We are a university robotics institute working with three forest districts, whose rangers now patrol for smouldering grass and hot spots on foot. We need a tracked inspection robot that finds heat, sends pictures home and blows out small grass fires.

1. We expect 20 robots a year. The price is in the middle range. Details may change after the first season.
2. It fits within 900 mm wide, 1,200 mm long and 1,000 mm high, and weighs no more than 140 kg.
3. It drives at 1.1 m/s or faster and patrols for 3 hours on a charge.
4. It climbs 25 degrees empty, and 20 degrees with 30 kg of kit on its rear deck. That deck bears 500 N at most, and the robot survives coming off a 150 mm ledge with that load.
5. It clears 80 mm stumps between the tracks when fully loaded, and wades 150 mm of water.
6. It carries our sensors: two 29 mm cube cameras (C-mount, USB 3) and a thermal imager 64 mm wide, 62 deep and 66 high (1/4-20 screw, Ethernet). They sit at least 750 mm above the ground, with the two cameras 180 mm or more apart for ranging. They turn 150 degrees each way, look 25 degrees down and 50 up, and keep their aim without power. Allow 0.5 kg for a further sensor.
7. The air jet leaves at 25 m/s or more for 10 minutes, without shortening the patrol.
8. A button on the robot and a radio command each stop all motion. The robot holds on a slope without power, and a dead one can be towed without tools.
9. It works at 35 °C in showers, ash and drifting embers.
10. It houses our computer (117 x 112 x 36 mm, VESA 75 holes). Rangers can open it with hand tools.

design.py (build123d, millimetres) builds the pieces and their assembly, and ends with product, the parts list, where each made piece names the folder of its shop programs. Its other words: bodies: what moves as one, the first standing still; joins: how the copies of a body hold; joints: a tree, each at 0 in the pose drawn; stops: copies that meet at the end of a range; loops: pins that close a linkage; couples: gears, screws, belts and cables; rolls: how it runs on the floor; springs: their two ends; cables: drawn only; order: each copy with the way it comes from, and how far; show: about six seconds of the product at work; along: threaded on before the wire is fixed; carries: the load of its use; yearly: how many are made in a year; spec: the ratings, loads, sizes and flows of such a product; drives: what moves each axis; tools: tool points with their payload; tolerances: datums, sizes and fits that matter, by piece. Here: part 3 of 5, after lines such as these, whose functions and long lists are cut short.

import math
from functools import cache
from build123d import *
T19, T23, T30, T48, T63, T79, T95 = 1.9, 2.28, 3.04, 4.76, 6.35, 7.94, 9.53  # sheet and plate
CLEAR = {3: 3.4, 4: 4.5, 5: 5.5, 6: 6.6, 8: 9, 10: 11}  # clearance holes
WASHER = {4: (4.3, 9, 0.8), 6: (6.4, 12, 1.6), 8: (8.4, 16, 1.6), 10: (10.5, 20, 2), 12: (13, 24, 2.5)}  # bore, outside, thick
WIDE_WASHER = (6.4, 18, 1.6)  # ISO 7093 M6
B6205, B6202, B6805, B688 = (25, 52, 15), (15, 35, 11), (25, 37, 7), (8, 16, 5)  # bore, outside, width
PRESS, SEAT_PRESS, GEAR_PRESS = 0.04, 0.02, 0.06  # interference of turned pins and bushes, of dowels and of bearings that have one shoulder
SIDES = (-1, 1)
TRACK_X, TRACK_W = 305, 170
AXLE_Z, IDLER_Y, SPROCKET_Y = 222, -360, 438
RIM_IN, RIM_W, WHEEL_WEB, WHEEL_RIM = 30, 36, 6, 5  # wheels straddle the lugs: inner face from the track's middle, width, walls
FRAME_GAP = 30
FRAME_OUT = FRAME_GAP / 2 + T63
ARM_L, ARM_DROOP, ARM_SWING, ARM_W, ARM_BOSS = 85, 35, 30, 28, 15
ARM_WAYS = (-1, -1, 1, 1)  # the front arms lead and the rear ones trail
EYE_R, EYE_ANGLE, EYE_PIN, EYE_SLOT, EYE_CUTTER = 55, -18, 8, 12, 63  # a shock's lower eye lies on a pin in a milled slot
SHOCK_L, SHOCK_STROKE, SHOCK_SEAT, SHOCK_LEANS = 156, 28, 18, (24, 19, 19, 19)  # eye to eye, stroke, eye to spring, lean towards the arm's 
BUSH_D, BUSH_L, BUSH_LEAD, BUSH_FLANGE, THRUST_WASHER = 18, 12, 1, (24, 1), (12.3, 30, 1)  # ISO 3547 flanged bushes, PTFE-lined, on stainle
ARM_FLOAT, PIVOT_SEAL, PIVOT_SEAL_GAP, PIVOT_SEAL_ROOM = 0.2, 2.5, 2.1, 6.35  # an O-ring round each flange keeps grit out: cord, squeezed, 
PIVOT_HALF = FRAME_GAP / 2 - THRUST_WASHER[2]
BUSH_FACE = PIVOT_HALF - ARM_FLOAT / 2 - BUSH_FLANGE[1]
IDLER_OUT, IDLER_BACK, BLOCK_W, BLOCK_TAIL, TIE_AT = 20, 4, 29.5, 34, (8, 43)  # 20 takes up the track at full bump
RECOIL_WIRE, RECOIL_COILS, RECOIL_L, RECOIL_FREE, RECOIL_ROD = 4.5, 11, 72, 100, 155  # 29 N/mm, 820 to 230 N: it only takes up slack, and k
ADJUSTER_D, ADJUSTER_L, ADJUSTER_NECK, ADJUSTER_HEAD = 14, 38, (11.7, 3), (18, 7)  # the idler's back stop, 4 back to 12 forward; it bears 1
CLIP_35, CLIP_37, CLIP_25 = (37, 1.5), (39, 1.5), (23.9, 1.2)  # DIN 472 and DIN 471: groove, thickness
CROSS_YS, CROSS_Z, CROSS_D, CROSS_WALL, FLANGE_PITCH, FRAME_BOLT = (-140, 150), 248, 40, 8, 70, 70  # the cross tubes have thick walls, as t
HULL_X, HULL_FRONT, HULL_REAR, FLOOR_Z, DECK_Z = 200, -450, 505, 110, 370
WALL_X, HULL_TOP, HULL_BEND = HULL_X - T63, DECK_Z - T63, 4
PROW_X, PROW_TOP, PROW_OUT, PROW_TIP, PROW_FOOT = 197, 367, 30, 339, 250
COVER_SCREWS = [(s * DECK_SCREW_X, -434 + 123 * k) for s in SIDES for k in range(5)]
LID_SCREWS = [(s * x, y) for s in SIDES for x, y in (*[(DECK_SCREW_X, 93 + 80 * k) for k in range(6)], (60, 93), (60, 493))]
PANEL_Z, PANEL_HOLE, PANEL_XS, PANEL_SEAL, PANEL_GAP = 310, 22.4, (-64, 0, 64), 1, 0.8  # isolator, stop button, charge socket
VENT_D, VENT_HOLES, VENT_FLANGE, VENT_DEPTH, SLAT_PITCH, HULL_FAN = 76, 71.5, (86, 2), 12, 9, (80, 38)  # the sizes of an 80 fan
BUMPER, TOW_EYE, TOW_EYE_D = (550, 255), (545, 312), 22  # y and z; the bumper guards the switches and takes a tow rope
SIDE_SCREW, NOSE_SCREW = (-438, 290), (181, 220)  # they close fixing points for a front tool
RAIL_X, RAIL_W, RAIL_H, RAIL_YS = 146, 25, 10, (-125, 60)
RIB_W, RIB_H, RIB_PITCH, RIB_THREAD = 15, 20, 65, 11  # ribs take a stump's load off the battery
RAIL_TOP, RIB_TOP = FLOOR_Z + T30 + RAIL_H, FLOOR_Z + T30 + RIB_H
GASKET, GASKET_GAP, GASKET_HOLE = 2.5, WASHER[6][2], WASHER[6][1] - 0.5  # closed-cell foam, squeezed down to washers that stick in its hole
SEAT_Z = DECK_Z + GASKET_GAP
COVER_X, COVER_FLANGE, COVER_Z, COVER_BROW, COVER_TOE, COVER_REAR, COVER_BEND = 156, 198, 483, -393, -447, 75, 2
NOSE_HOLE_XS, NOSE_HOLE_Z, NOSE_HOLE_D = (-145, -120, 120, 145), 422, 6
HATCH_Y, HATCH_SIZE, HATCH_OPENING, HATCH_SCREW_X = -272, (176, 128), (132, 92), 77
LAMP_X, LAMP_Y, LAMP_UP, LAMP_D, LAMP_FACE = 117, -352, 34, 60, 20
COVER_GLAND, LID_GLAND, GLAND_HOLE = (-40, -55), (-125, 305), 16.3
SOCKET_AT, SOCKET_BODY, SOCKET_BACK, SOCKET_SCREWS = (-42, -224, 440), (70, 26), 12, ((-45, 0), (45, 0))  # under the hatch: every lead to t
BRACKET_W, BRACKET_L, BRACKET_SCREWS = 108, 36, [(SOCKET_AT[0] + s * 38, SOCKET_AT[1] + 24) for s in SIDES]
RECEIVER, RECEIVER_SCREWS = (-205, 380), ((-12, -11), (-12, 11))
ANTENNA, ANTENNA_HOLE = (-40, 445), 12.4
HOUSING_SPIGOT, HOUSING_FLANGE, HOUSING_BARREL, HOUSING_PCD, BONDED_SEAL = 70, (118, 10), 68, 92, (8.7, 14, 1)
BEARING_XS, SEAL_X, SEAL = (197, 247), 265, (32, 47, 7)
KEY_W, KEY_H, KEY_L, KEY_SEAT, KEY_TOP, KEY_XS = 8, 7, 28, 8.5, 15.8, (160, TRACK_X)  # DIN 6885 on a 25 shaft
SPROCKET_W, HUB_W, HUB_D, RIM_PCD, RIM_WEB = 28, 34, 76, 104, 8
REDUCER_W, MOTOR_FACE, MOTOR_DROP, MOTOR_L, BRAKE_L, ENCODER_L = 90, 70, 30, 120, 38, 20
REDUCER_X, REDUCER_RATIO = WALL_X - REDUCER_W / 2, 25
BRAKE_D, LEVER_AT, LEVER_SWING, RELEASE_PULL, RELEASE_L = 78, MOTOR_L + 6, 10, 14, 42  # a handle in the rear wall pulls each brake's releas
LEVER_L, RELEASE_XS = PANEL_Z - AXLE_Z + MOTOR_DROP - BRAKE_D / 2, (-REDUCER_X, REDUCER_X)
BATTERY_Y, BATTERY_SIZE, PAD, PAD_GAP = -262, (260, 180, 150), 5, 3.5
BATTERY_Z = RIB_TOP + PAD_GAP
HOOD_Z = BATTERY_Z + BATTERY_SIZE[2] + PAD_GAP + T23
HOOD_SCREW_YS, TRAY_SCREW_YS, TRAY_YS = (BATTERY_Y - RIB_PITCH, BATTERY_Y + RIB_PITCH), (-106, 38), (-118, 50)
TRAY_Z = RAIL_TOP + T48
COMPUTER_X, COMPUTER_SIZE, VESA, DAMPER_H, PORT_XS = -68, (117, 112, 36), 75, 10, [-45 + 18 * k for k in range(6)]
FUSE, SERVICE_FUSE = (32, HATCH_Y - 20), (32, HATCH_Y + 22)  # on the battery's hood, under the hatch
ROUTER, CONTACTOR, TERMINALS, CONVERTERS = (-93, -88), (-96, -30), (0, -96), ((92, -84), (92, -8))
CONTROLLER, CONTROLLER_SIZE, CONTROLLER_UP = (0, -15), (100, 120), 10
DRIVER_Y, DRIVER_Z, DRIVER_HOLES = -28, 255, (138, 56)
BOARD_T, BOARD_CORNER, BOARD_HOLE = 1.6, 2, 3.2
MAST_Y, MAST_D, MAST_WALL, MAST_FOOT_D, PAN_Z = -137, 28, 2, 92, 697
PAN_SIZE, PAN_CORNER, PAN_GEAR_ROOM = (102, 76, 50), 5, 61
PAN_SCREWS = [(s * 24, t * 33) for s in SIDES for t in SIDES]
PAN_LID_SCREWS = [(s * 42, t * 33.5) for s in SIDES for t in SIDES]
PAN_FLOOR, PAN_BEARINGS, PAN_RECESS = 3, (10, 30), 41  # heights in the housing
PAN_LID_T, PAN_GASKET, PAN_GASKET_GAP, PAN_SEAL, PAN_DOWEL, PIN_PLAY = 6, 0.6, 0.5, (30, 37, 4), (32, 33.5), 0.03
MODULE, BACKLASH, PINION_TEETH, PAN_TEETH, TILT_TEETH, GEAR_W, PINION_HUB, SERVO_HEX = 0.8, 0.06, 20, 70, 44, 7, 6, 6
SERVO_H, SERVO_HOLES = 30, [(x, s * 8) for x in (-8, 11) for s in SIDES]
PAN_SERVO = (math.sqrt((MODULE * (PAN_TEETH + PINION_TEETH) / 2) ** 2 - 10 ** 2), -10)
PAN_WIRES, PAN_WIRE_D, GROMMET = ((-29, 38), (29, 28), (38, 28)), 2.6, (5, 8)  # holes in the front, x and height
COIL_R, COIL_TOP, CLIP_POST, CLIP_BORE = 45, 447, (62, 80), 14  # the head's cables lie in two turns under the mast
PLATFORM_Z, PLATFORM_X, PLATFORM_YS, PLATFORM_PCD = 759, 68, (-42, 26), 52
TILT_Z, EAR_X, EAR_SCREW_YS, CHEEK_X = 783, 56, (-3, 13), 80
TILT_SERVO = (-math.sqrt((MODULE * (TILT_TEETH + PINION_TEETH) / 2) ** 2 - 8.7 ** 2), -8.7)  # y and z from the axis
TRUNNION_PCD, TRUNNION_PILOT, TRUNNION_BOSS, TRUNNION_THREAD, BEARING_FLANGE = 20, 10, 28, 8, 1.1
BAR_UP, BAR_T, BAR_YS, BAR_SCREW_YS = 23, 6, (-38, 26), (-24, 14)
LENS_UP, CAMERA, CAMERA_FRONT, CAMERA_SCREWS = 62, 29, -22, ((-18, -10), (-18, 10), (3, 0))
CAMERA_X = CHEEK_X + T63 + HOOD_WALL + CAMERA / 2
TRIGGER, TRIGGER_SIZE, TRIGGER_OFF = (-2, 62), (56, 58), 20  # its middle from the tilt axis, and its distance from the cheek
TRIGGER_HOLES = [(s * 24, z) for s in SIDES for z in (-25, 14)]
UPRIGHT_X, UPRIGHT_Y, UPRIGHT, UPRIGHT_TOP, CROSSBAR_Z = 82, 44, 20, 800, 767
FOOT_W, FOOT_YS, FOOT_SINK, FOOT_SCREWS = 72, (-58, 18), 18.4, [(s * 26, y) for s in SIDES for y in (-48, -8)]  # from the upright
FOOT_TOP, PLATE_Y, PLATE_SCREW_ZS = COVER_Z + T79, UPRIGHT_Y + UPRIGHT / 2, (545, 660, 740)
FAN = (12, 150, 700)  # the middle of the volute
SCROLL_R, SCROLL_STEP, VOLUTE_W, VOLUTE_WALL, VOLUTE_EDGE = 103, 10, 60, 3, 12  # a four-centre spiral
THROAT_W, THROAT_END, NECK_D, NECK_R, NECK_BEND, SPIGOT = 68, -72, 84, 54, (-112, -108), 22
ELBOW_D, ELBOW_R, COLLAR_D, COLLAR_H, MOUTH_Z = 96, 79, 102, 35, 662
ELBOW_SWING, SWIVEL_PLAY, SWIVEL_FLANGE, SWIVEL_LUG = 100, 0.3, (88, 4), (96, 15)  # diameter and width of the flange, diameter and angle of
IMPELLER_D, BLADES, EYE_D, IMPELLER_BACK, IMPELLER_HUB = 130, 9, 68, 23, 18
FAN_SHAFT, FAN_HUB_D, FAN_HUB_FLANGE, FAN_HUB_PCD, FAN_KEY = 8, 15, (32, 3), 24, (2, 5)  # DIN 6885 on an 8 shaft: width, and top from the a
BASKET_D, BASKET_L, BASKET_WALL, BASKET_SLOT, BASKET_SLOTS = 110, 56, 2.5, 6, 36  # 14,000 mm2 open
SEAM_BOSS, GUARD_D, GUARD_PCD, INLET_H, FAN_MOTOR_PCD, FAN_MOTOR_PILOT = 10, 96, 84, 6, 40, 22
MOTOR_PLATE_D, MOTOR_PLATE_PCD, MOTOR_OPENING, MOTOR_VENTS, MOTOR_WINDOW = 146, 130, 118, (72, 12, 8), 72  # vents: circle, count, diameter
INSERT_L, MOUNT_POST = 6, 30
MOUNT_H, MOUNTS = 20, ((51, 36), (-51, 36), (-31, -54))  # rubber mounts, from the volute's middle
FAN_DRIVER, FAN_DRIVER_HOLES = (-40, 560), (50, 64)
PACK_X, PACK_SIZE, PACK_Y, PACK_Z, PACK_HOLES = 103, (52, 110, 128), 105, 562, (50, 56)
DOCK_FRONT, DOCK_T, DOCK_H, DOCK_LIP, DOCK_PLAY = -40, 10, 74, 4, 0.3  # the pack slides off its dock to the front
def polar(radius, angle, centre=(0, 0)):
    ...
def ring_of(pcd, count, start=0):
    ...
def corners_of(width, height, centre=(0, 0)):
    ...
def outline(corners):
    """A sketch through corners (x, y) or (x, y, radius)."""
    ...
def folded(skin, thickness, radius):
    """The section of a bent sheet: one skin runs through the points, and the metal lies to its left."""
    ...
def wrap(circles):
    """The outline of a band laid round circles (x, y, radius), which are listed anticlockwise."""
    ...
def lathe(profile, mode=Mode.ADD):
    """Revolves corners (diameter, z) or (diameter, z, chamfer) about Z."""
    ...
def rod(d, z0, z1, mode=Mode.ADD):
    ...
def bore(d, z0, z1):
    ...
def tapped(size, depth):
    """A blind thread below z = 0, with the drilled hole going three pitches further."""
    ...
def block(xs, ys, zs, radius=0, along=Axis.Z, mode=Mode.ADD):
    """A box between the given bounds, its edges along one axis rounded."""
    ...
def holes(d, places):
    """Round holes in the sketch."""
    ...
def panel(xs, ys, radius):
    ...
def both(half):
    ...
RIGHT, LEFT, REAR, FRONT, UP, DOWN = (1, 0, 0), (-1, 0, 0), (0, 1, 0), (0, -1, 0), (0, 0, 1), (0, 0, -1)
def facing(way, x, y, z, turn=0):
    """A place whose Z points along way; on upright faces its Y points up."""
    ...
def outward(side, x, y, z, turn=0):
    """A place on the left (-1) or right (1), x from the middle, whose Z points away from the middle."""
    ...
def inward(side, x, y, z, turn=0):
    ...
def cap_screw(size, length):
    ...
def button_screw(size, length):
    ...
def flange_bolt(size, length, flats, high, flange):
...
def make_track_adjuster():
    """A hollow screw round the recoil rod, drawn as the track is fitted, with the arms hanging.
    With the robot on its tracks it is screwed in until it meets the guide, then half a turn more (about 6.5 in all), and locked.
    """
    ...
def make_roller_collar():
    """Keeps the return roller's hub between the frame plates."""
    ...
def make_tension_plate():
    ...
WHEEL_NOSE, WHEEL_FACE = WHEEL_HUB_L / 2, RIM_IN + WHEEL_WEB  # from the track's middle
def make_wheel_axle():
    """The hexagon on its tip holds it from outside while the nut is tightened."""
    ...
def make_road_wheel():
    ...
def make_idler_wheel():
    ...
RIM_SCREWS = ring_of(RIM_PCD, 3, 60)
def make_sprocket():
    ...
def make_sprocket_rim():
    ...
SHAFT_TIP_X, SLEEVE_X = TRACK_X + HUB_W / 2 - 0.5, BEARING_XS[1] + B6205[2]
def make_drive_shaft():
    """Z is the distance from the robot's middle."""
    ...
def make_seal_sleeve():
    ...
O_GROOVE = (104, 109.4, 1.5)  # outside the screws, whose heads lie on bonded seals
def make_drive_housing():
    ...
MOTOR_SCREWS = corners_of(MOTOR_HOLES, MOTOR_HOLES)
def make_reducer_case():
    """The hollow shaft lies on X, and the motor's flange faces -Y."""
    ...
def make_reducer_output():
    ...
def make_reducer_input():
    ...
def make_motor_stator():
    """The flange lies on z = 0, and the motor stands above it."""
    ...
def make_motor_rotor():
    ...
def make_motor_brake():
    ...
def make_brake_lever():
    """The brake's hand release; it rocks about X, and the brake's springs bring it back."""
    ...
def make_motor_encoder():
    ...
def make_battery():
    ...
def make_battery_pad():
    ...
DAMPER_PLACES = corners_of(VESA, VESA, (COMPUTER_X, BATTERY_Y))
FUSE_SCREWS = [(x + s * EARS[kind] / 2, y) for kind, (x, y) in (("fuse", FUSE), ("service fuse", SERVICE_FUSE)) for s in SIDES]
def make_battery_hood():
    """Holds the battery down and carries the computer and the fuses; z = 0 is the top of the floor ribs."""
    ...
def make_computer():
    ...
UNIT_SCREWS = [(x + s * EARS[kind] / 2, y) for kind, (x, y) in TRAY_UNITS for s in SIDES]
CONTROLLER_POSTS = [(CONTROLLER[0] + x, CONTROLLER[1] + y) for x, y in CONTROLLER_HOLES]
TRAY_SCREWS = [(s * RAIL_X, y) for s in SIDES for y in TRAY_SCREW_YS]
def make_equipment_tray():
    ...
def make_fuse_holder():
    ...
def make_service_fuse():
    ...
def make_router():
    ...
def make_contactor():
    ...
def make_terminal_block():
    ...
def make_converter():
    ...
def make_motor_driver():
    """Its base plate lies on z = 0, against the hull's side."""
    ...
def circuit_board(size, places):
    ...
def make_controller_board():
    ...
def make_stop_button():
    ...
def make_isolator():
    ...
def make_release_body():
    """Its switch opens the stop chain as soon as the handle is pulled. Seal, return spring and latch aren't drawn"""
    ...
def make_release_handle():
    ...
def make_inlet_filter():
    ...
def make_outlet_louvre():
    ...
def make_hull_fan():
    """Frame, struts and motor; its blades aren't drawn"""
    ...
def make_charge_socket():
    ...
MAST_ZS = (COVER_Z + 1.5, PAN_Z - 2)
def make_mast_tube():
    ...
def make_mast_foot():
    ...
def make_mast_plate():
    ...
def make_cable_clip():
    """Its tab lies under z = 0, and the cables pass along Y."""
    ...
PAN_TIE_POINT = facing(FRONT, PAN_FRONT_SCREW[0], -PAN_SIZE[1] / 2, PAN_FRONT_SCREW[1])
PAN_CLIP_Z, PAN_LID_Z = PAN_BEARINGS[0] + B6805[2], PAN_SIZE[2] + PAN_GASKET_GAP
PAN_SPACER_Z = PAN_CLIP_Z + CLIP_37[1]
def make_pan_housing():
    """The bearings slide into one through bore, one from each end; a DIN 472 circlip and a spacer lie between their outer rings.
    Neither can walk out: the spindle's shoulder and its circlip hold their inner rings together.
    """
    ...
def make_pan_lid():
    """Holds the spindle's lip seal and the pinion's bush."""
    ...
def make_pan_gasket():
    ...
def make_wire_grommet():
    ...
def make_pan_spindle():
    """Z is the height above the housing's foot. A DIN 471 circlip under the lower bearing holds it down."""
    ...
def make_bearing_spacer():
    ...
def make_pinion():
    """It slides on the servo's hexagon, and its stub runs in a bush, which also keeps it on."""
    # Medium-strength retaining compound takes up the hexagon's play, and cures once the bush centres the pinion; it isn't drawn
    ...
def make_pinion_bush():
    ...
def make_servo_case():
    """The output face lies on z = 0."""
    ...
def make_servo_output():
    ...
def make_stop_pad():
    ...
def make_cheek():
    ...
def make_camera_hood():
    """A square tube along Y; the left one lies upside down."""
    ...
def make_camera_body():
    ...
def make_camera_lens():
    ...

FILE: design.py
def make_imager_plug():
    with BuildPart() as plug:
        block((0, 12), (-8, 8), (0, 26))
        with Locations(*[facing(FRONT, 6, -8, 5 + 5.3 * k) for k in range(4)]):
            bore(3, -3, 0)
    return plug.part


def make_trigger_board():
    return circuit_board(TRIGGER_SIZE, TRIGGER_HOLES)


# ================================================================ blower frame
def make_frame_foot():
    with BuildPart() as foot:
        with BuildSketch():
            panel(both(FOOT_W / 2), FOOT_YS, 4)
            holes(CLEAR[6], FOOT_SCREWS)
        extrude(amount=T79)
        with Locations(facing(DOWN, 0, 0, 0)):
            CounterSinkHole(CLEAR[8] / 2, FOOT_SINK / 2, T79, 90)
    return foot.part


def make_upright():
    """z = 0 stands on the foot."""
    with BuildPart() as upright:
        block(both(UPRIGHT / 2), both(UPRIGHT / 2), (0, UPRIGHT_TOP - FOOT_TOP))
        with Locations(facing(DOWN, 0, 0, 0)):
            tapped(8, 20)
        with Locations(*[facing(REAR, 0, 0, z - FOOT_TOP) for z in PLATE_SCREW_ZS]):
            bore(5, *both(UPRIGHT / 2))
        with Locations(facing(RIGHT, 0, 0, CROSSBAR_Z - FOOT_TOP)):
            bore(CLEAR[6], *both(UPRIGHT / 2))
    return upright.part


def make_crossbar():
    half = UPRIGHT_X - UPRIGHT / 2
    with BuildPart() as bar:
        block(both(half), both(UPRIGHT / 2), both(UPRIGHT / 2))
        with Locations(*[outward(s, half, 0, 0) for s in SIDES]):
            tapped(6, 17)
    return bar.part


MOUNT_PLACES = [(FAN[0] + x, FAN[2] + z) for x, z in MOUNTS]
PLATE_SCREWS = [(s * UPRIGHT_X, z) for s in SIDES for z in PLATE_SCREW_ZS]
FAN_DRIVER_SCREWS = corners_of(*FAN_DRIVER_HOLES, FAN_DRIVER)


def make_blower_plate():
    edge, low = UPRIGHT_X + UPRIGHT / 2, FOOT_TOP + 2
    with BuildPart() as plate:
        with BuildSketch():
            add(outline([(-edge, low, 2), (13, low, 2), (13, 628, 10), (36, 642, 8), (48, 600, 40), (UPRIGHT_X - 10, 572, 20), (UPRIGHT_X - 10, low, 2), (edge, low, 2), (edge, 790, 10),
                  (-edge, 790, 10)]))
            holes(CLEAR[5], PLATE_SCREWS + MOUNT_PLACES)
            holes(CLEAR[4], FAN_DRIVER_SCREWS)
            holes(MOTOR_WINDOW, [(FAN[0], FAN[2])])  # the motor's fan draws through it
        extrude(amount=T30)
    return plate.part


PACK_SCREWS = corners_of(*PACK_HOLES, (PACK_Y + 10, PACK_Z))


def make_pack_bracket():
    back, top, low = PLATE_Y + T30, 680, PACK_Z - 55
    with BuildPart() as bracket:
        with BuildSketch(Plane.XY.offset(low)):
            add(folded([(UPRIGHT_X - 10, back), (PACK_X, back), (PACK_X, PACK_Y + 50)], T30, HULL_BEND))
        extrude(amount=top - low)
        with BuildSketch(Plane.YZ.offset(PACK_X)):
            Polygon((back + 18, top), (back + 45, PACK_Z + 55), (PACK_Y + 50, PACK_Z + 55), (PACK_Y + 50, top), align=None)
        extrude(amount=-T30, mode=Mode.SUBTRACT)
        with Locations(*[facing(REAR, UPRIGHT_X, back, z) for z in PLATE_SCREW_ZS[:2]]):
            bore(CLEAR[5], 0, T30)
        with Locations(*[facing(LEFT, PACK_X, y, z) for y, z in PACK_SCREWS]):
            bore(CLEAR[4], 0, T30)
    return bracket.part


def dock_rail(play, mode):
    """A T-shaped rail along Y."""
    block((0, DOCK_T + play), (DOCK_FRONT, PACK_SIZE[1] / 2), both(DOCK_H / 2 + play), mode=mode)
    block((DOCK_T / 2 - play, DOCK_T + play), (DOCK_FRONT, PACK_SIZE[1] / 2), both(DOCK_H / 2 + DOCK_LIP + play), mode=mode)


def make_pack_dock():
    """Its contacts and its latch aren't drawn"""
    with BuildPart() as dock:
        dock_rail(0, Mode.ADD)
        block((0, DOCK_T), (PACK_SIZE[1] / 2, PACK_SIZE[1] / 2 + 10), (-26, -4), 2, Axis.Y)
        with Locations(*[facing(LEFT, 0, y - PACK_Y, z - PACK_Z) for y, z in PACK_SCREWS]):
            bore(4, -8, 0)
    return dock.part


def make_blower_pack():
    """It is changed without tools, and charged off the robot."""
    w, d, h = PACK_SIZE
    with BuildPart() as pack:
        block((DOCK_PLAY, w), both(d / 2), both(h / 2))
        fillet(pack.edges(), 6)
        dock_rail(DOCK_PLAY, Mode.SUBTRACT)
        block((18, 40), (d / 2, d / 2 + 3), (14, 44), 4, Axis.Y)  # the latch's button
    return pack.part


def make_blower_driver():
    with BuildPart() as driver:
        block(both(32), both(40), (0, 32), 4)
        with GridLocations(7, 1, 8, 1):
            block(both(1.6), both(41), (26, 33), mode=Mode.SUBTRACT)
        for x in (-16, 16):
            block((x - 9, x + 9), (40, 46), (5, 17))
        for y in (-20, 24):
            block((-38, -32), (y - 8, y + 8), (5, 17))
        with Locations(*corners_of(*FAN_DRIVER_HOLES)):
            bore(4, 0, 8)
    return driver.part


# ================================================================ blower: the impeller's axis is Z, which points forward
SCROLL = [((s * SCROLL_STEP / 2, t * SCROLL_STEP / 2), SCROLL_R - SCROLL_STEP * k, 90 - 90 * k) for k, (s, t) in enumerate(((-1, -1), (-1, 1), (1, 1), (1, -1)))]  # centre, radius, start of each quarter
THROAT_X = -SCROLL_STEP / 2 - SCROLL_R
SPIGOT_AXIS = facing(LEFT, NECK_BEND[0], NECK_BEND[1] - NECK_R, 0)
SOCKET_D, STAY_TIP = NECK_D + 6, (THROAT_X - 5, -86)
SEAM_SCREWS = [*[polar(SCROLL[k][1] + 5, angle, SCROLL[k][0]) for k, angle in ((0, 180), (0, 135), (0, 90), (1, 45), (1, 0), (2, -45))],
               *[polar(NECK_R + NECK_D / 2 + 5, angle, NECK_BEND) for angle in (-8, -65)], (THROAT_X - 5, -66)]
GUARD_SCREWS, FAN_MOTOR_SCREWS = ring_of(GUARD_PCD, 4, 45), ring_of(FAN_MOTOR_PCD, 4, 45)
MOTOR_PLATE_SCREWS, FAN_HUB_SCREWS = ring_of(MOTOR_PLATE_PCD, 4), ring_of(FAN_HUB_PCD, 3)
FAN_MOTOR_Z, FAN_MOTOR_L = FAN[1] - PLATE_Y - T30 - MOUNT_H - MOUNT_POST, 48
MOTOR_PLATE_Z = FAN_MOTOR_Z - T63
IMPELLER_NUT = IMPELLER_BACK - IMPELLER_HUB
FAN_HUB_ZS = (IMPELLER_NUT - 0.2, IMPELLER_BACK + FAN_HUB_FLANGE[1])


@cache
def volute_body(wall):
    """Scroll, throat, diffuser and neck as one solid, less a wall."""
    left, right, half = THROAT_X + wall, THROAT_X + THROAT_W - wall, VOLUTE_W / 2 - wall
    centre, radius, _ = SCROLL[3]
    tongue = (right, centre[1] - math.sqrt((radius - wall) ** 2 - (centre[0] - right) ** 2))
    neck = Plane((NECK_BEND[0] + NECK_R, NECK_BEND[1], 0), RIGHT, FRONT)
    with BuildPart() as body:
        with BuildSketch() as plan:
            with BuildLine():
                for middle, r, start in SCROLL[:3]:
                    CenterArc(middle, r - wall, start, 90)
                RadiusArc(tongue, polar(radius - wall, 270, centre), wall - radius)
                Polyline(polar(SCROLL_R - wall, 180, SCROLL[0][0]), (left, THROAT_END), (right, THROAT_END), tongue)
            make_face()
            fillet(plan.vertices().sort_by_distance((*tongue, 0))[0], 2 + wall)
        extrude(amount=half, both=True)
        fillet([e for e in body.edges() if abs(e.center().Z) > half - 0.01 and abs(e.center().Y - THROAT_END) > 0.01], VOLUTE_EDGE - wall)
        with BuildSketch(Plane(((left + right) / 2, THROAT_END, 0), RIGHT, FRONT)):
            RectangleRounded(right - left, 2 * half, VOLUTE_EDGE - wall)
        with BuildSketch(neck):
            Circle(NECK_D / 2 - wall)
        loft()
        with BuildSketch(neck):
            Circle(NECK_D / 2 - wall)
        revolve(axis=Axis((*NECK_BEND, 0), DOWN), revolution_arc=90)
    return body.part


def lug_sweep(d, angle, z0, z1):
    """A sector round the elbow's swivel, from the top towards the front."""
    with BuildPart() as sector:
        with BuildSketch(Plane.XZ):
            Polygon((-NECK_D / 2 + 1, z0), (-d / 2, z0), (-d / 2, z1), (-NECK_D / 2 + 1, z1), align=None)
        revolve(axis=Axis((0, 0, 0), DOWN), revolution_arc=angle)
    return SPIGOT_AXIS * sector.part


def volute_half(side):
    """The two halves shut the elbow's flange into a groove, and a band clamp closes their slit socket on it."""
    groove, collar = SWIVEL_FLANGE[1] + SWIVEL_PLAY, SWIVEL_FLANGE[1] + VOLUTE_WALL
    with BuildPart() as half:
        add(volute_body(0))
        if side > 0:  # a ring for the motor plate
            rod(MOTOR_PLATE_D + 2 * VOLUTE_WALL, VOLUTE_W / 2 - VOLUTE_EDGE - 1, MOTOR_PLATE_Z + VOLUTE_WALL)
        with Locations(*SEAM_SCREWS):
            rod(13, *both(SEAM_BOSS))
        with Locations(SPIGOT_AXIS):
            rod(SWIVEL_LUG[0] + 2 * VOLUTE_WALL, -VOLUTE_WALL, collar)
            rod(SOCKET_D, collar, SPIGOT - SWIVEL_PLAY)
        add(volute_body(VOLUTE_WALL), mode=Mode.SUBTRACT)
        with Locations(SPIGOT_AXIS):
            bore(NECK_D + SWIVEL_PLAY, 0, SPIGOT)
            bore(SWIVEL_FLANGE[0] + 2 * SWIVEL_PLAY, 0, groove)
            with PolarLocations(NECK_D / 2, 8):
                block(both(5), both(1), (collar, SPIGOT), mode=Mode.SUBTRACT)
        split(bisect_by=Plane.XY, keep=Keep.TOP if side > 0 else Keep.BOTTOM)
    return half.part


def make_volute_front():
    """It hangs on the motor plate, which lies in its recess and bears on four brass inserts."""
    with BuildPart() as volute:
        add(volute_half(1))
        bore(MOTOR_PLATE_D + 0.6, MOTOR_PLATE_Z, FAN_MOTOR_Z)
        bore(MOTOR_OPENING, IMPELLER_BACK, MOTOR_PLATE_Z)
        with Locations(*MOTOR_PLATE_SCREWS):
            bore(5, MOTOR_PLATE_Z - INSERT_L - 1.5, MOTOR_PLATE_Z)
        with Locations(*SEAM_SCREWS):
            bore(2.8, 0, SEAM_BOSS)
            bore(8, 0, 1.3)
        add(lug_sweep(SWIVEL_LUG[0] + 2 * SWIVEL_PLAY, ELBOW_SWING + SWIVEL_LUG[1], 0, SWIVEL_FLANGE[1] + SWIVEL_PLAY), mode=Mode.SUBTRACT)
    return volute.part


def make_volute_rear():
    face = -VOLUTE_W / 2
    with BuildPart() as volute:
        add(volute_half(-1))
        rod(GUARD_D, face - INLET_H, face + 1)
        bore(EYE_D, face - INLET_H, face + VOLUTE_WALL)
        fillet(volute.edges().filter_by(GeomType.CIRCLE).filter_by(lambda e: abs(e.radius - EYE_D / 2) < 0.01).sort_by(Axis.Z)[0], 4)
        with Locations(*GUARD_SCREWS):
            bore(2.8, face - INLET_H, face + VOLUTE_WALL)
        block((STAY_TIP[0] - 6, THROAT_X + VOLUTE_WALL), (STAY_TIP[1] - 6, STAY_TIP[1] + 6), (-6, 0))  # the elbow's stay rests on this
        with Locations(*SEAM_SCREWS):
            rod(7, 0, 1)
            bore(4.5, -SEAM_BOSS, 1)
    return volute.part

def make_impeller():
    """Shrouded, with backward-curved blades; it turns anticlockwise about Z, on a metal hub."""
    tip, disc = IMPELLER_D / 2, IMPELLER_BACK - 3
    with BuildPart() as impeller:
        with BuildSketch(Plane.XY.offset(-24)):
            with PolarLocations(0, BLADES):
                SlotArc(ThreePointArc(polar(27, 0), polar(47, -29), polar(tip + 3, -50), mode=Mode.PRIVATE), 2.2)
        extrude(amount=disc + 25)
        with BuildSketch(Plane.XZ):
            Polygon((20, disc + 1), (tip, disc + 1), (tip, -9), (EYE_D / 2 + 1, -21), (20, -6), align=None)
        revolve(axis=Axis.Z, mode=Mode.INTERSECT)
        lathe([(FAN_HUB_D, IMPELLER_NUT), (25, IMPELLER_NUT), (28, disc - 7), (44, disc), (IMPELLER_D, disc), (IMPELLER_D, IMPELLER_BACK), (FAN_HUB_D, IMPELLER_BACK)])
        lathe([(EYE_D, -25), (EYE_D + 5, -25), (EYE_D + 5, -21.5), (IMPELLER_D, -10.2), (IMPELLER_D, -7.8), (EYE_D, -20)])
        with Locations(*FAN_HUB_SCREWS):
            bore(4, IMPELLER_BACK - INSERT_L - 1, IMPELLER_BACK)
    return impeller.part


def make_impeller_hub():
    """Three screws draw its flange on to brass inserts in the impeller, which they drive and keep centred at any heat. The nut clamps the hub against the shaft's shoulder."""
    with BuildPart() as hub:
        lathe([(FAN_SHAFT, FAN_HUB_ZS[0], 0.3), (FAN_HUB_D + GEAR_PRESS, FAN_HUB_ZS[0], 0.5), (FAN_HUB_D + GEAR_PRESS, IMPELLER_BACK), (FAN_HUB_FLANGE[0], IMPELLER_BACK),
               (FAN_HUB_FLANGE[0], FAN_HUB_ZS[1], 0.3), (FAN_SHAFT, FAN_HUB_ZS[1], 0.3)])
        block((0, FAN_KEY[1]), both(FAN_KEY[0] / 2), FAN_HUB_ZS, mode=Mode.SUBTRACT)
        with Locations(*FAN_HUB_SCREWS):
            bore(CLEAR[3], IMPELLER_BACK, FAN_HUB_ZS[1])
    return hub.part


def make_motor_plate():
    """Carries the motor, metal on metal, from the rubber mounts, and is its heat sink: the impeller sweeps its back, and draws air along the motor and through its vents.

    With the motor's own fan that is over 3 W/K, so that 150 W of loss leave the motor's face at about 80 C on a 35 C day.
    """
    circle, count, vent = MOTOR_VENTS
    with BuildPart() as plate:
        with BuildSketch():
            Circle(MOTOR_PLATE_D / 2)
            holes(FAN_MOTOR_PILOT, [(0, 0)])
            holes(CLEAR[4], FAN_MOTOR_SCREWS + MOTOR_PLATE_SCREWS)
            holes(5, MOUNTS)
            holes(vent, ring_of(circle, count))
        extrude(amount=T63)
    return plate.part


def make_blower_stator():
    end = FAN_MOTOR_Z + FAN_MOTOR_L
    with BuildPart() as stator:
        rod(56, FAN_MOTOR_Z, end)
        lathe([(0, FAN_MOTOR_Z - 3), (FAN_MOTOR_PILOT - 0.04, FAN_MOTOR_Z - 3, 0.5), (FAN_MOTOR_PILOT - 0.04, FAN_MOTOR_Z), (0, FAN_MOTOR_Z)])
        with PolarLocations(28, 12, 15):
            block(both(2), both(1.6), (FAN_MOTOR_Z + 10, end - 4), mode=Mode.SUBTRACT)
        block(both(8), (-34, -26), (end - 18, end - 6))
        bore(29, FAN_MOTOR_Z + 8, end - 6)
        bore(12.1, FAN_MOTOR_Z - 3, end - 6)
        with Locations(*FAN_MOTOR_SCREWS):
            bore(4, FAN_MOTOR_Z, FAN_MOTOR_Z + 7)
    return stator.part


def make_blower_rotor():
    end = FAN_MOTOR_Z + FAN_MOTOR_L - 7
    with BuildPart() as rotor:
        lathe([(0, IMPELLER_NUT - 11), (6, IMPELLER_NUT - 11), (6, IMPELLER_NUT + 1), (FAN_SHAFT - 0.01, IMPELLER_NUT + 1), (FAN_SHAFT - 0.01, FAN_HUB_ZS[1]), (12, FAN_HUB_ZS[1]),
               (12, FAN_MOTOR_Z + 9), (28, FAN_MOTOR_Z + 9), (28, end), (0, end)])
        block((0, FAN_KEY[1] - 0.2), both(FAN_KEY[0] / 2 - 0.01), (IMPELLER_NUT + 4, IMPELLER_BACK - 2))
    return rotor.part


def make_intake_guard():
    """A basket, slotted all round, so that a leaf covers little of it; its screws are reached through its end."""
    inside, row = BASKET_D - 2 * BASKET_WALL, (BASKET_L - 4 * 3) / 2
    with BuildPart() as guard:
        lathe([(EYE_D + 8, 0), (BASKET_D, 0, 1), (BASKET_D, BASKET_L, 1), (0, BASKET_L), (0, BASKET_L - BASKET_WALL), (inside, BASKET_L - BASKET_WALL), (inside, BASKET_WALL), (EYE_D + 8, BASKET_WALL)])
        with PolarLocations(BASKET_D / 2, BASKET_SLOTS):
            for low in (4.5, 7.5 + row):
                block(both(BASKET_WALL + 1), both(BASKET_SLOT / 2), (low, low + row), mode=Mode.SUBTRACT)
        with BuildSketch(Plane.XY.offset(BASKET_L)):
            with GridLocations(BASKET_SLOT + BASKET_WALL, 1, 11, 1):
                Rectangle(BASKET_SLOT, inside)
            Circle(inside / 2 - 1, mode=Mode.INTERSECT)
            Rectangle(inside, 3, mode=Mode.SUBTRACT)
            holes(13, GUARD_SCREWS)
            with Locations(*GUARD_SCREWS):
                Circle(4)
        extrude(amount=-BASKET_WALL, mode=Mode.SUBTRACT)
        with Locations(*GUARD_SCREWS):
            bore(4, 0, BASKET_WALL)
    return guard.part


ELBOW_BEND = (NECK_BEND[0] - SPIGOT, NECK_BEND[1] - NECK_R + ELBOW_R)
MOUTH = (ELBOW_BEND[0] - ELBOW_R, MOUTH_Z - FAN[2])


def make_elbow():
    """A flanged tail that swivels in the volute, a quarter bend and a collar. It is parked mouth up with its stay on the volute, and turned forward for work."""
    start, mouth = Plane((ELBOW_BEND[0], NECK_BEND[1] - NECK_R, 0), FRONT, LEFT), facing(REAR, *MOUTH, 0)
    straight, bend = ELBOW_BEND[1] - MOUTH[1], Axis((*ELBOW_BEND, 0), DOWN)
    with BuildPart() as elbow:
        with BuildSketch(start):
            Circle(ELBOW_D / 2)
        revolve(axis=bend, revolution_arc=90)
        with Locations(mouth):
            rod(ELBOW_D, straight, -COLLAR_H)
            rod(COLLAR_D, -COLLAR_H, 0)
        chamfer(elbow.edges().filter_by(GeomType.CIRCLE).filter_by(lambda e: abs(e.radius - COLLAR_D / 2) < 0.01), 1.5)
        with BuildSketch():
            add(wrap([(MOUTH[0] + 44, STAY_TIP[1] - 8, 7), (*STAY_TIP, 4.6)]))
        extrude(amount=10)
        with BuildSketch(start):
            Circle(ELBOW_D / 2 - VOLUTE_WALL)
        revolve(axis=bend, revolution_arc=90, mode=Mode.SUBTRACT)
        with Locations(mouth):
            bore(ELBOW_D - 2 * VOLUTE_WALL, straight, 0)
            bore(COLLAR_D - 2 * VOLUTE_WALL - 1, 5 - COLLAR_H, 0)
        with BuildSketch(Plane(mouth).offset(7 - COLLAR_H)):  # finger guard
            with GridLocations(10.5, 1, 8, 1):
                Rectangle(1.6, COLLAR_D)
            Circle(COLLAR_D / 2 - 2, mode=Mode.INTERSECT)
        extrude(amount=6)
        with Locations(SPIGOT_AXIS):
            rod(ELBOW_D - VOLUTE_WALL, SPIGOT, SPIGOT + VOLUTE_WALL)
            rod(NECK_D, SWIVEL_PLAY, SPIGOT)
            rod(SWIVEL_FLANGE[0], SWIVEL_PLAY, SWIVEL_FLANGE[1])
            bore(NECK_D - 2 * VOLUTE_WALL, 0, SPIGOT + VOLUTE_WALL)
        add(lug_sweep(*SWIVEL_LUG, SWIVEL_PLAY, SWIVEL_FLANGE[1]))
        with Locations(facing(FRONT, ELBOW_BEND[0] - 6, NECK_BEND[1] - NECK_R, 0)):  # drain
            bore(4, 30, ELBOW_D)
    return elbow.part


def make_band_clamp():
    with BuildPart() as clamp:
        rod(SOCKET_D + 1.4, 9, 21)
        with Locations(facing(RIGHT, 0, -SOCKET_D / 2 - 4, 15)):
            rod(9, -10, 10)
            rod(7, 10, 16)
        bore(SOCKET_D, 9, 21)
    return clamp.part


# ================================================================ places
def mesh_turn(way, wheel_teeth, wheel_turn=0):
    """How far a pinion is turned to mesh with a wheel, when it lies from the wheel's axis in the direction way."""
    angle = math.degrees(math.atan2(way[1], way[0]))
    return angle + 180 - (180 - (angle - wheel_turn) * wheel_teeth) / PINION_TEETH


def flat(x, y, z):
    """A plate that stands along the robot: its X points to the rear and its Y up."""
    return facing(RIGHT, x, y, z)


def shaft_at(side, x):
    """On a sprocket's axis, with the keys on top."""
    return outward(side, x, SPROCKET_Y, AXLE_Z, 90)


def above(z, places):
    return [Pos(x, y, z) for x, y in places]


def below(z, places):
    return [facing(DOWN, x, y, z) for x, y in places]


MOTORS = [facing(FRONT, s * REDUCER_X, SPROCKET_Y - MOTOR_FACE, AXLE_Z - MOTOR_DROP) for s in SIDES]
REDUCERS = [Pos(s * REDUCER_X, SPROCKET_Y, AXLE_Z) for s in SIDES]
LEVERS = [Pos((place * Pos(0, BRAKE_D / 2, LEVER_AT)).position) for place in MOTORS]
RELEASES = [facing(REAR, x, HULL_REAR + PANEL_GAP, PANEL_Z) for x in RELEASE_XS]
AXLE_WAYS = (*ARM_WAYS, 1, 1)  # the side from which each hub is pressed in
SEATS = [facing((way, 0, 0), s * TRACK_X, *p) for s in SIDES for p, way in zip(AXLES, AXLE_WAYS)]
ARMS = [facing((way, 0, 0), s * TRACK_X, *p) for s in SIDES for p, way in zip(PIVOTS, ARM_WAYS)]
ARM_SIDES = [place * facing(way, 0, 0, 0) for place in ARMS for way in (DOWN, UP)]
SHOCK_WAYS = [tuple((Vector(0, *top) - Vector(0, *eye)).normalized()) for eye, top in zip(EYES, ANCHORS)]
SHOCKS = [facing(way, s * TRACK_X, *eye) for s in SIDES for eye, way in zip(EYES, SHOCK_WAYS)]
RECOILS = [facing(REAR, s * TRACK_X, IDLER_Y + BLOCK_TAIL, AXLE_Z) for s in SIDES]
ROD_END = RECOIL_ROD - 11  # from the block
PIN_ENDS = [facing((u * s, 0, 0), s * (TRACK_X + u * FRAME_OUT), *p) for s in SIDES for u in SIDES for p in PIVOTS + TIES]
LAMPS = [Pos(s * LAMP_X, LAMP_Y, COVER_Z) for s in SIDES]
PAN = Pos(0, MAST_Y, PAN_Z)
PLATFORM = Pos(0, MAST_Y, PLATFORM_Z)
TILT = Pos(0, MAST_Y, TILT_Z)
IMAGER = TILT * Pos(0, 0, BAR_UP + BAR_T)
SERVOS = [PAN * Pos(*PAN_SERVO, PAN_FLOOR + SERVO_H) * Rot(0, 0, 90), TILT * flat(EAR_X, *TILT_SERVO)]
TILT_WHEEL_TURN = 180  # seen from the right
OUTPUTS = [SERVOS[0] * Rot(0, 0, mesh_turn(PAN_SERVO, PAN_TEETH) - 90), SERVOS[1] * Rot(0, 0, mesh_turn(TILT_SERVO, TILT_TEETH, TILT_WHEEL_TURN))]
CAMERAS = [TILT * Pos(s * CAMERA_X, 0, LENS_UP) * Rot(0, 90 - 90 * s, 0) for s in SIDES]
TRIGGER_PLACE = TILT * flat(TRIGGER_OFF - CHEEK_X, *TRIGGER)
BLOWER = facing(FRONT, *FAN)
HATCH_Z, LID_Z, STIFFENER_Z = COVER_Z + GASKET_GAP, SEAT_Z + T30, COVER_Z - T19 - T63
PLATE_BACK = PLATE_Y + T30
CLIP = Pos(CLIP_POST[0], MAST_Y, STIFFENER_Z - CLIP_POST[1])
SOCKET = facing(FRONT, *SOCKET_AT)
FRICTION = TILT * inward(-1, EAR_X, 0, 0)
GUARD = BLOWER * facing(DOWN, 0, 0, -VOLUTE_W / 2 - INLET_H)
PACK = Pos(PACK_X, PACK_Y, PACK_Z)

if __name__ == "__main__":
    hull_side, cross_tube, frame_flange, floor_rail, track = make_hull_side(), make_cross_tube(), make_frame_flange(), make_floor_rail(), make_track()
    frame_plate, pivot_pin, buffer_pin, frame_sleeve, buffer = make_frame_plate(), make_pivot_pin(), make_buffer_pin(), make_frame_sleeve(), make_stop_buffer()
    swing_arm, arm_bush, arm_spring, bearing_block, tension_plate = make_swing_arm(), make_arm_bush(), make_arm_spring(), make_bearing_block(), make_tension_plate()
    shock_body, shock_rod, shock_eye, recoil_spring, spring_guide = make_shock_body(), make_shock_rod(), make_shock_eye(), make_recoil_spring(), make_spring_guide()
    wheel_hub, axle_spacer, roller_collar, floor_rib, bumper_plug = make_wheel_hub(), make_axle_spacer(), make_roller_collar(), make_floor_rib(), make_bumper_plug()
    wheel_axle, road_wheel, idler_wheel, sprocket, sprocket_rim = make_wheel_axle(), make_road_wheel(), make_idler_wheel(), make_sprocket(), make_sprocket_rim()
    drive_shaft, seal_sleeve, drive_housing, key = make_drive_shaft(), make_seal_sleeve(), make_drive_housing(), make_key()
    reducer_case, reducer_output, reducer_input = make_reducer_case(), make_reducer_output(), make_reducer_input()
    motor_stator, motor_rotor, motor_brake, motor_encoder, motor_driver = make_motor_stator(), make_motor_rotor(), make_motor_brake(), make_motor_encoder(), make_motor_driver()
    battery_pad, converter, gland, thumb_screw, blanking_plug = make_battery_pad(), make_converter(), make_gland(), make_thumb_screw(), make_blanking_plug()
    lamp_body, lamp_leds, lamp_lens, frame_foot, upright = make_lamp_body(), make_lamp_leds(), make_lamp_lens(), make_frame_foot(), make_upright()
    servo_case, servo_output, pinion, pinion_bush, cheek = make_servo_case(), make_servo_output(), make_pinion(), make_pinion_bush(), make_cheek()
    camera_hood, camera_body, camera_lens, grommet, stop_pad = make_camera_hood(), make_camera_body(), make_camera_lens(), make_wire_grommet(), make_stop_pad()
    inner = {b: inner_ring(b) for b in (B6205, B6202, B6805, B688)}
    outer = {b: outer_ring(b, BEARING_FLANGE * (b == B688)) for b in inner}
    cap, button, part = cache(cap_screw), cache(button_screw), cache(lambda make, *sizes: make(*sizes))

    assembly = Compound(children=[
        Location() * make_hull_tub(),  # Hull tub
        *[flat(x, 0, 0) * hull_side for x in (-HULL_X, WALL_X)],  # Hull side
        Pos(0, 0, HULL_TOP) * make_deck_frame(),  # Deck frame
        Location(Plane((0, HULL_FRONT, PROW_FOOT), RIGHT, Vector(RIGHT).cross(PROW_KEEL))) * make_prow(),  # Prow
        Location(Plane((0, HULL_FRONT, PROW_TOP), RIGHT, PROW_BROW.cross(Vector(RIGHT)))) * make_prow_top(),  # Prow top
        *[flat(0, y, CROSS_Z) * cross_tube for y in CROSS_YS],  # Cross tube
        *[inward(s, FLANGE_FACE, y, CROSS_Z) * frame_flange for s in SIDES for y in CROSS_YS],  # Frame flange
        *[Pos(s * RAIL_X, 0, FLOOR_Z + T30) * floor_rail for s in SIDES],  # Floor rail
        *[Pos(0, BATTERY_Y + k * RIB_PITCH, FLOOR_Z + T30) * floor_rib for k in (-1, 0, 1)],  # Floor rib
        flat(0, *BUMPER) * make_bumper(),  # Bumper
        *[outward(s, BUMPER_X, *BUMPER) * bumper_plug for s in SIDES],  # Bumper plug
        *[place * facing(DOWN, 0, 0, -T30) * part(clinch_nut, 5) for place in NOSE_SCREWS],  # Nose nut
        *[place * button(5, 10) for place in NOSE_SCREWS],  # Nose screw
        *[outward(s, HULL_X, *SIDE_SCREW) * cap(6, 10) for s in SIDES],  # Side screw

        *[Pos(s * TRACK_X, 0, 0) * track for s in SIDES],  # Track
        *[flat(s * (TRACK_X + u * (FRAME_GAP + T63) / 2) - T63 / 2, 0, 0) * frame_plate for s in SIDES for u in SIDES],  # Frame plate
        *[outward(s, TRACK_X, *p) * pivot_pin for s in SIDES for p in PIVOTS + TIES],  # Pivot pin
        *[facing((u * s, 0, 0), s * TRACK_X, *p) * Pos(0, 0, PIVOT_HALF) * part(ring, *THRUST_WASHER) for s in SIDES for u in SIDES for p in PIVOTS + TIES],  # Thrust washer
        *[place * part(ring, *WIDE_WASHER) for place in PIN_ENDS],  # Pin washer
        *[place * Pos(0, 0, WIDE_WASHER[2]) * button(6, 16) for place in PIN_ENDS],  # Pin screw, thread lock
        *[outward(s, TRACK_X, *p) * buffer_pin for s in SIDES for p in STOPS + ANCHORS],  # Buffer pin
        *[outward(s, TRACK_X, *p) * frame_sleeve for s in SIDES for p in FRAME_BOLTS],  # Frame sleeve
        *[outward(s, TRACK_X, *p) * buffer for s in SIDES for p in STOPS],  # Stop buffer
        *[outward(s, TRACK_X + FRAME_OUT, *p) * part(flange_bolt, 10, FRAME_BOLT, 15, 9.2, 22.3) for s in SIDES for p in FRAME_BOLTS],  # Frame bolt
        *[inward(s, FLANGE_FACE - T95, *p) * part(ring, *WASHER[10]) for s in SIDES for p in FRAME_BOLTS],  # Frame washer
        *[inward(s, FLANGE_FACE - T95 - WASHER[10][2], *p) * part(nut, 10, 16, 8.4, 3) for s in SIDES for p in FRAME_BOLTS],  # Frame nut
        *[place * swing_arm for place in ARMS],  # Swing arm
        *[place * Pos(0, 0, BUSH_FACE) * arm_bush for place in ARM_SIDES],  # Arm bush
        *[place * Pos(0, 0, PIVOT_HALF - PIVOT_SEAL_GAP / 2) * part(o_ring, BUSH_FLANGE[0], PIVOT_SEAL) for place in ARM_SIDES],  # Pivot O-ring
        *[place * Pos(*ARM_EYE, -ARM_W / 2) * part(dowel, EYE_PIN, ARM_W) for place in ARMS],  # Eye pin
        *[place * shock_body for place in SHOCKS],  # Shock body
        *[place * shock_rod for place in SHOCKS],  # Shock rod
        *[place * shock_eye for place in SHOCKS],  # Shock eye
        *[place * Pos(0, 0, SHOCK_SEAT) * arm_spring for place in SHOCKS],  # Arm spring
        *[seat * roller_collar for seat in SEATS[4::6]],  # Roller collar
        *[seat * bearing_block for seat in SEATS[5::6]],  # Bearing block
        *[place * Pos(0, 0, ROD_END) * part(stud, 8, RECOIL_ROD) for place in RECOILS],  # Recoil rod
        *[place * spring_guide for place in RECOILS],  # Spring guide
        *[place * recoil_spring for place in RECOILS],  # Recoil spring
        *[place * Pos(0, 0, RECOIL_L) * tension_plate for place in RECOILS],  # Tension plate
        *[place * Pos(0, 0, GUIDE_L) * part(make_track_adjuster) for place in RECOILS],  # Track adjuster
        *[place * Pos(0, 0, RECOIL_L + T95) * part(nut, ADJUSTER_D, 21, 7) for place in RECOILS],  # Adjuster lock nut
        *[place * Pos(0, 0, GUIDE_L + ADJUSTER_L + ADJUSTER_HEAD[1] + IDLER_OUT + 1) * part(nut, 8, 13, 6.8, 2.4) for place in RECOILS],  # Recoil nut
        *[seat * wheel_hub for seat in SEATS],  # Wheel hub
        *[seat * Pos(0, 0, z) * part(circlip, *CLIP_35) for seat in SEATS for z in (-HUB_CLIP, HUB_CLIP - CLIP_35[1])],  # Wheel circlip
        *[seat * Pos(0, 0, z) * outer[B6202] for seat in SEATS for z in (-WHEEL_NOSE, HUB_CLIP)],  # Wheel bearing outer
        *[seat * Pos(0, 0, z) * inner[B6202] for seat in SEATS for z in (-WHEEL_NOSE, HUB_CLIP)],  # Wheel bearing inner
        *[seat * axle_spacer for seat in SEATS],  # Axle spacer
        *[outward(s, TRACK_X - WHEEL_FACE, *p) * wheel_axle for s in SIDES for p in AXLES],  # Wheel axle
        *[facing((u * s, 0, 0), s * TRACK_X, *p) * road_wheel for s in SIDES for p in AXLES[:-1] for u in SIDES],  # Road wheel
        *[facing((u * s, 0, 0), s * TRACK_X, *AXLES[-1]) * idler_wheel for s in SIDES for u in SIDES],  # Idler wheel
        *[outward(s, TRACK_X + WHEEL_FACE, *p) * part(ring, *WASHER[12]) for s in SIDES for p in AXLES],  # Axle washer
        *[outward(s, TRACK_X + WHEEL_FACE + WASHER[12][2], *p) * part(nut, 12, 18, 10.8, 3.6) for s in SIDES for p in AXLES],  # Axle nut

        *[shaft_at(s, 0) * drive_housing for s in SIDES],  # Drive housing
        *[shaft_at(s, HULL_X + O_GROOVE[2] / 2) * part(o_ring, O_GROOVE[0], 2) for s in SIDES],  # Housing O-ring
        *[shaft_at(s, HULL_X + HOUSING_FLANGE[1]) * Pos(*p) * part(ring, *BONDED_SEAL) for s in SIDES for p in HOUSING_SCREWS],  # Bonded seal
        *[shaft_at(s, HULL_X + HOUSING_FLANGE[1] + BONDED_SEAL[2]) * Pos(*p) * cap(8, 30) for s in SIDES for p in HOUSING_SCREWS],  # Housing screw
        *[shaft_at(s, x) * outer[B6205] for s in SIDES for x in BEARING_XS],  # Drive bearing outer
        *[shaft_at(s, x) * inner[B6205] for s in SIDES for x in BEARING_XS],  # Drive bearing inner
        *[shaft_at(s, SEAL_X) * part(ring, *SEAL) for s in SIDES],  # Shaft seal
        *[shaft_at(s, 0) * drive_shaft for s in SIDES],  # Drive shaft
        *[shaft_at(s, SLEEVE_X) * seal_sleeve for s in SIDES],  # Seal sleeve
        *[Pos(s * x, SPROCKET_Y, AXLE_Z + KEY_SEAT) * key for s in SIDES for x in KEY_XS],  # Key
        *[shaft_at(s, TRACK_X) * sprocket for s in SIDES],  # Sprocket
        *[shaft_at(u * s, u * TRACK_X) * sprocket_rim for s in SIDES for u in SIDES],  # Sprocket rim
        *[shaft_at(u * s, u * TRACK_X + RIM_IN + RIM_WEB) * Pos(*p) * part(ring, *WASHER[8]) for s in SIDES for u in SIDES for p in RIM_SCREWS],  # Rim washer
        *[shaft_at(u * s, u * TRACK_X + RIM_IN + RIM_WEB + WASHER[8][2]) * Pos(*p) * cap(8, 35) for s in SIDES for u in SIDES for p in RIM_SCREWS],  # Rim screw
        *[shaft_at(s, TRACK_X + HUB_W / 2) * part(ring, 11, 40, 4) for s in SIDES],  # End washer
        *[shaft_at(s, TRACK_X + HUB_W / 2 + 4) * cap(10, 25) for s in SIDES],  # End screw, thread lock
        *[place * reducer_case for place in REDUCERS],  # Reducer case
        *[shaft_at(s, REDUCER_X) * reducer_output for s in SIDES],  # Reducer output
        *[place * reducer_input for place in MOTORS],  # Reducer input
        *[place * motor_stator for place in MOTORS],  # Motor stator
        *[place * motor_rotor for place in MOTORS],  # Motor rotor
        *[place * motor_brake for place in MOTORS],  # Motor brake
        *[place * part(make_brake_lever) for place in LEVERS],  # Brake lever
        *[place * motor_encoder for place in MOTORS],  # Motor encoder
        *[place * Pos(*p, 10) * cap(6, 20) for place in MOTORS for p in MOTOR_SCREWS],  # Motor screw

        Pos(0, 0, RAIL_TOP) * make_equipment_tray(),  # Equipment tray
        *[place * cap(6, 12) for place in above(TRAY_Z, TRAY_SCREWS)],  # Tray screw, thread lock
        Pos(*ROUTER, TRAY_Z) * make_router(),  # Router
        Pos(*CONTACTOR, TRAY_Z) * make_contactor(),  # Contactor
        Pos(*TERMINALS, TRAY_Z) * make_terminal_block(),  # Terminal block
        Pos(*CONVERTERS[0], TRAY_Z) * converter,  # Computer converter
        Pos(*CONVERTERS[1], TRAY_Z) * converter,  # Service converter
        *[place * cap(4, 8) for place in above(TRAY_Z + 3, UNIT_SCREWS)],  # Unit screw, thread lock
        *[place * part(standoff, CONTROLLER_UP) for place in above(TRAY_Z, CONTROLLER_POSTS)],  # Controller standoff
        Pos(*CONTROLLER, TRAY_Z + CONTROLLER_UP) * make_controller_board(),  # Controller board
        *[place * button(3, 6) for place in above(TRAY_Z + CONTROLLER_UP + BOARD_T, CONTROLLER_POSTS)],  # Controller screw
        *[inward(s, WALL_X, DRIVER_Y, DRIVER_Z) * motor_driver for s in SIDES],  # Motor driver
        *[inward(s, WALL_X - 4, *p) * cap(5, 10) for s in SIDES for p in DRIVER_SCREWS],  # Driver screw, thread lock
        *[Pos(0, BATTERY_Y, z) * battery_pad for z in (BATTERY_Z - PAD_GAP, HOOD_Z - T23 - PAD)],  # Battery pad
        Pos(0, BATTERY_Y, BATTERY_Z) * make_battery(),  # Battery
        Pos(0, BATTERY_Y, RIB_TOP) * make_battery_hood(),  # Battery hood
        *[Pos(s * RAIL_X, y, RIB_TOP + T23) * cap(6, 10) for s in SIDES for y in HOOD_SCREW_YS],  # Hood screw, thread lock

        *[place * part(rubber_mount, 12, DAMPER_H, 4, 6) for place in above(HOOD_Z, DAMPER_PLACES)],  # Computer damper
        *[place * button(4, 8) for place in below(HOOD_Z - T23, DAMPER_PLACES)],  # Damper screw
        Pos(COMPUTER_X, BATTERY_Y, HOOD_Z + DAMPER_H) * make_computer(),  # Mini computer
        Pos(*FUSE, HOOD_Z) * make_fuse_holder(),  # Main fuse
        Pos(*SERVICE_FUSE, HOOD_Z) * make_service_fuse(),  # Service fuse
        *[place * button(4, 12) for place in below(HOOD_Z - T23, FUSE_SCREWS)],  # Fuse screw
        *[place * part(nut, 4, 7, 3.2, 1.8) for place in above(HOOD_Z + 3, FUSE_SCREWS)],  # Fuse nut
        facing(REAR, PANEL_XS[0], HULL_REAR, PANEL_Z) * make_isolator(),  # Isolator
        facing(REAR, PANEL_XS[1], HULL_REAR + PANEL_GAP, PANEL_Z) * make_stop_button(),  # Stop button
        facing(REAR, PANEL_XS[2], HULL_REAR + PANEL_GAP, PANEL_Z) * make_charge_socket(),  # Charge socket
        *[place * part(make_release_body) for place in RELEASES],  # Release body
        *[place * part(make_release_handle) for place in RELEASES],  # Release handle
        *[facing(REAR, x, HULL_REAR + (PANEL_GAP - PANEL_SEAL) / 2, PANEL_Z) * part(ring, 22, 27, PANEL_SEAL) for x in PANEL_XS + RELEASE_XS],  # Panel seal
        facing(REAR, PANEL_XS[0], HULL_REAR + PANEL_GAP, PANEL_Z) * part(nut, 22, 27, 4),  # Panel nut
        *[facing(FRONT, x, HULL_REAR - T30, PANEL_Z) * part(nut, 22, 27, 4) for x in PANEL_XS[1:] + RELEASE_XS],  # Panel nut
        *[place * part(make_outlet_louvre) for place in OUTLETS],  # Outlet louvre
        *[place * facing(DOWN, 0, 0, -T30) * part(make_hull_fan) for place in OUTLETS],  # Hull fan
        *[vent * place * cap(4, 50) for vent in OUTLETS for place in above(VENT_FLANGE[1], VENT_SCREWS)],  # Fan screw
        *[vent * place * part(nut, 4, 7, 3.2, 1.8) for vent in OUTLETS for place in below(-T30 - HULL_FAN[1], VENT_SCREWS)],  # Fan nut

        Pos(0, 0, (DECK_Z + SEAT_Z - GASKET) / 2) * make_deck_gasket(),  # Deck gasket
        *[place * part(ring, *WASHER[6]) for place in above(DECK_Z, COVER_SCREWS + LID_SCREWS)],  # Deck washer
        Location() * make_cover(),  # Cover
        *[place * button(5, 10) for place in above(SEAT_Z + T19, COVER_SCREWS)],  # Cover screw, thread lock
        Pos(0, 0, STIFFENER_Z) * make_deck_stiffener(),  # Deck stiffener
        CLIP * facing(DOWN, 0, 0, CLIP_POST[1]) * standoff(CLIP_POST[1], 4, 6),  # Clip post
        CLIP * make_cable_clip(),  # Cable clip
        CLIP * facing(DOWN, 0, 0, -1) * button(4, 8),  # Clip screw
        Location() * make_socket_bracket(),  # Socket bracket
        *[place * button(4, 8) for place in below(STIFFENER_Z - T30, BRACKET_SCREWS)],  # Bracket screw, thread lock
        SOCKET * make_cover_socket(),  # Cover socket
        SOCKET * make_cover_plug(),  # Cover plug
        *[SOCKET * place * button(4, 12) for place in above(3, SOCKET_SCREWS)],  # Socket screw
        *[SOCKET * place * part(nut, 4, 7, 3.2, 1.8) for place in below(-T30, SOCKET_SCREWS)],  # Socket nut
        *[facing(NOSE_OUT, x, nose_y(NOSE_HOLE_Z), NOSE_HOLE_Z) * blanking_plug for x in NOSE_HOLE_XS],  # Blanking plug
        *[place * part(make_inlet_filter) for place in INLETS],  # Inlet filter
        *[vent * place * part(clinch_nut, 4) for vent in INLETS for place in below(-T19, VENT_SCREWS)],  # Filter nut
        *[vent * place * button(4, 8) for vent in INLETS for place in above(VENT_FLANGE[1], VENT_SCREWS)],  # Filter screw
        Pos(0, HATCH_Y, (COVER_Z + HATCH_Z - GASKET) / 2) * make_hatch_gasket(),  # Hatch gasket
        *[Pos(s * HATCH_SCREW_X, HATCH_Y, COVER_Z) * part(ring, *WASHER[6]) for s in SIDES],  # Hatch washer
        Pos(0, HATCH_Y, HATCH_Z) * make_hatch(),  # Hatch
        *[facing(DOWN, s * HATCH_SCREW_X, HATCH_Y, COVER_Z - T19) * part(clinch_nut, 5) for s in SIDES],  # Hatch nut
        *[Pos(s * HATCH_SCREW_X, HATCH_Y, HATCH_Z + T30) * thumb_screw for s in SIDES],  # Thumb screw
        *[place * lamp_body for place in LAMPS],  # Lamp body
        *[place * LAMP_AXIS * lamp_leds for place in LAMPS],  # Lamp LEDs
        *[place * LAMP_AXIS * lamp_lens for place in LAMPS],  # Lamp lens
        *[place * facing(DOWN, 0, 0, -T19) * part(nut, 10, 16, 5) for place in LAMPS],  # Lamp nut
        Pos(0, 0, SEAT_Z) * make_rear_lid(),  # Rear lid
        *[place * button(5, 12) for place in above(LID_Z, LID_SCREWS)],  # Lid screw, thread lock
        *[Pos(*p, z) * gland for p, z in ((COVER_GLAND, COVER_Z), (LID_GLAND, LID_Z))],  # Cable gland
        *[facing(DOWN, *p, z) * part(nut, 16, 20, 4.5) for p, z in ((COVER_GLAND, COVER_Z - T19), (LID_GLAND, SEAT_Z))],  # Gland nut
        Pos(*RECEIVER, LID_Z) * make_receiver(),  # Radio receiver
        *[Pos(*RECEIVER) * place * button(4, 10) for place in below(SEAT_Z, RECEIVER_SCREWS)],  # Receiver screw
        Pos(*ANTENNA, LID_Z) * make_antenna(),  # Antenna
        facing(DOWN, *ANTENNA, SEAT_Z) * nut(12, 17, 5),  # Antenna nut

        Pos(0, MAST_Y, COVER_Z) * make_mast_foot(),  # Mast foot
        Pos(0, MAST_Y, MAST_ZS[0]) * make_mast_tube(),  # Mast tube
        PAN * Pos(0, 0, -T48) * make_mast_plate(),  # Mast plate
        *[place * cap(6, 14) for place in above(COVER_Z + T48, MAST_HOLES)],  # Mast screw
        PAN * make_pan_housing(),  # Pan housing
        *[PAN * place * button(4, 12) for place in below(-T48, PAN_SCREWS)],  # Pan housing screw
        PAN * Pos(0, 0, PAN_LID_Z - (PAN_GASKET + PAN_GASKET_GAP) / 2) * make_pan_gasket(),  # Pan gasket
        PAN * Pos(0, 0, PAN_LID_Z) * make_pan_lid(),  # Pan lid
        PAN * Pos(0, 0, PAN_LID_Z) * ring(*PAN_SEAL),  # Pan seal
        *[PAN * place * button(3, 12) for place in above(PAN_LID_Z + PAN_LID_T, PAN_LID_SCREWS)],  # Pan lid screw
        *[PAN * facing(FRONT, x, -PAN_SIZE[1] / 2, z) * grommet for x, z in PAN_WIRES],  # Wire grommet
        PAN * PAN_TIE_POINT * button(4, 6),  # Pan front screw
        *[PAN * Pos(0, 0, z) * outer[B6805] for z in PAN_BEARINGS],  # Pan bearing outer
        *[PAN * Pos(0, 0, z) * inner[B6805] for z in PAN_BEARINGS],  # Pan bearing inner
        PAN * Pos(0, 0, PAN_SPACER_Z) * make_bearing_spacer(),  # Bearing spacer
        PAN * Pos(0, 0, PAN_CLIP_Z) * circlip(*CLIP_37),  # Pan circlip
        PAN * make_pan_spindle(),  # Pan spindle
        PAN * Pos(0, 0, PAN_BEARINGS[0] - CLIP_25[1]) * circlip(*CLIP_25, 2.5),  # Spindle circlip
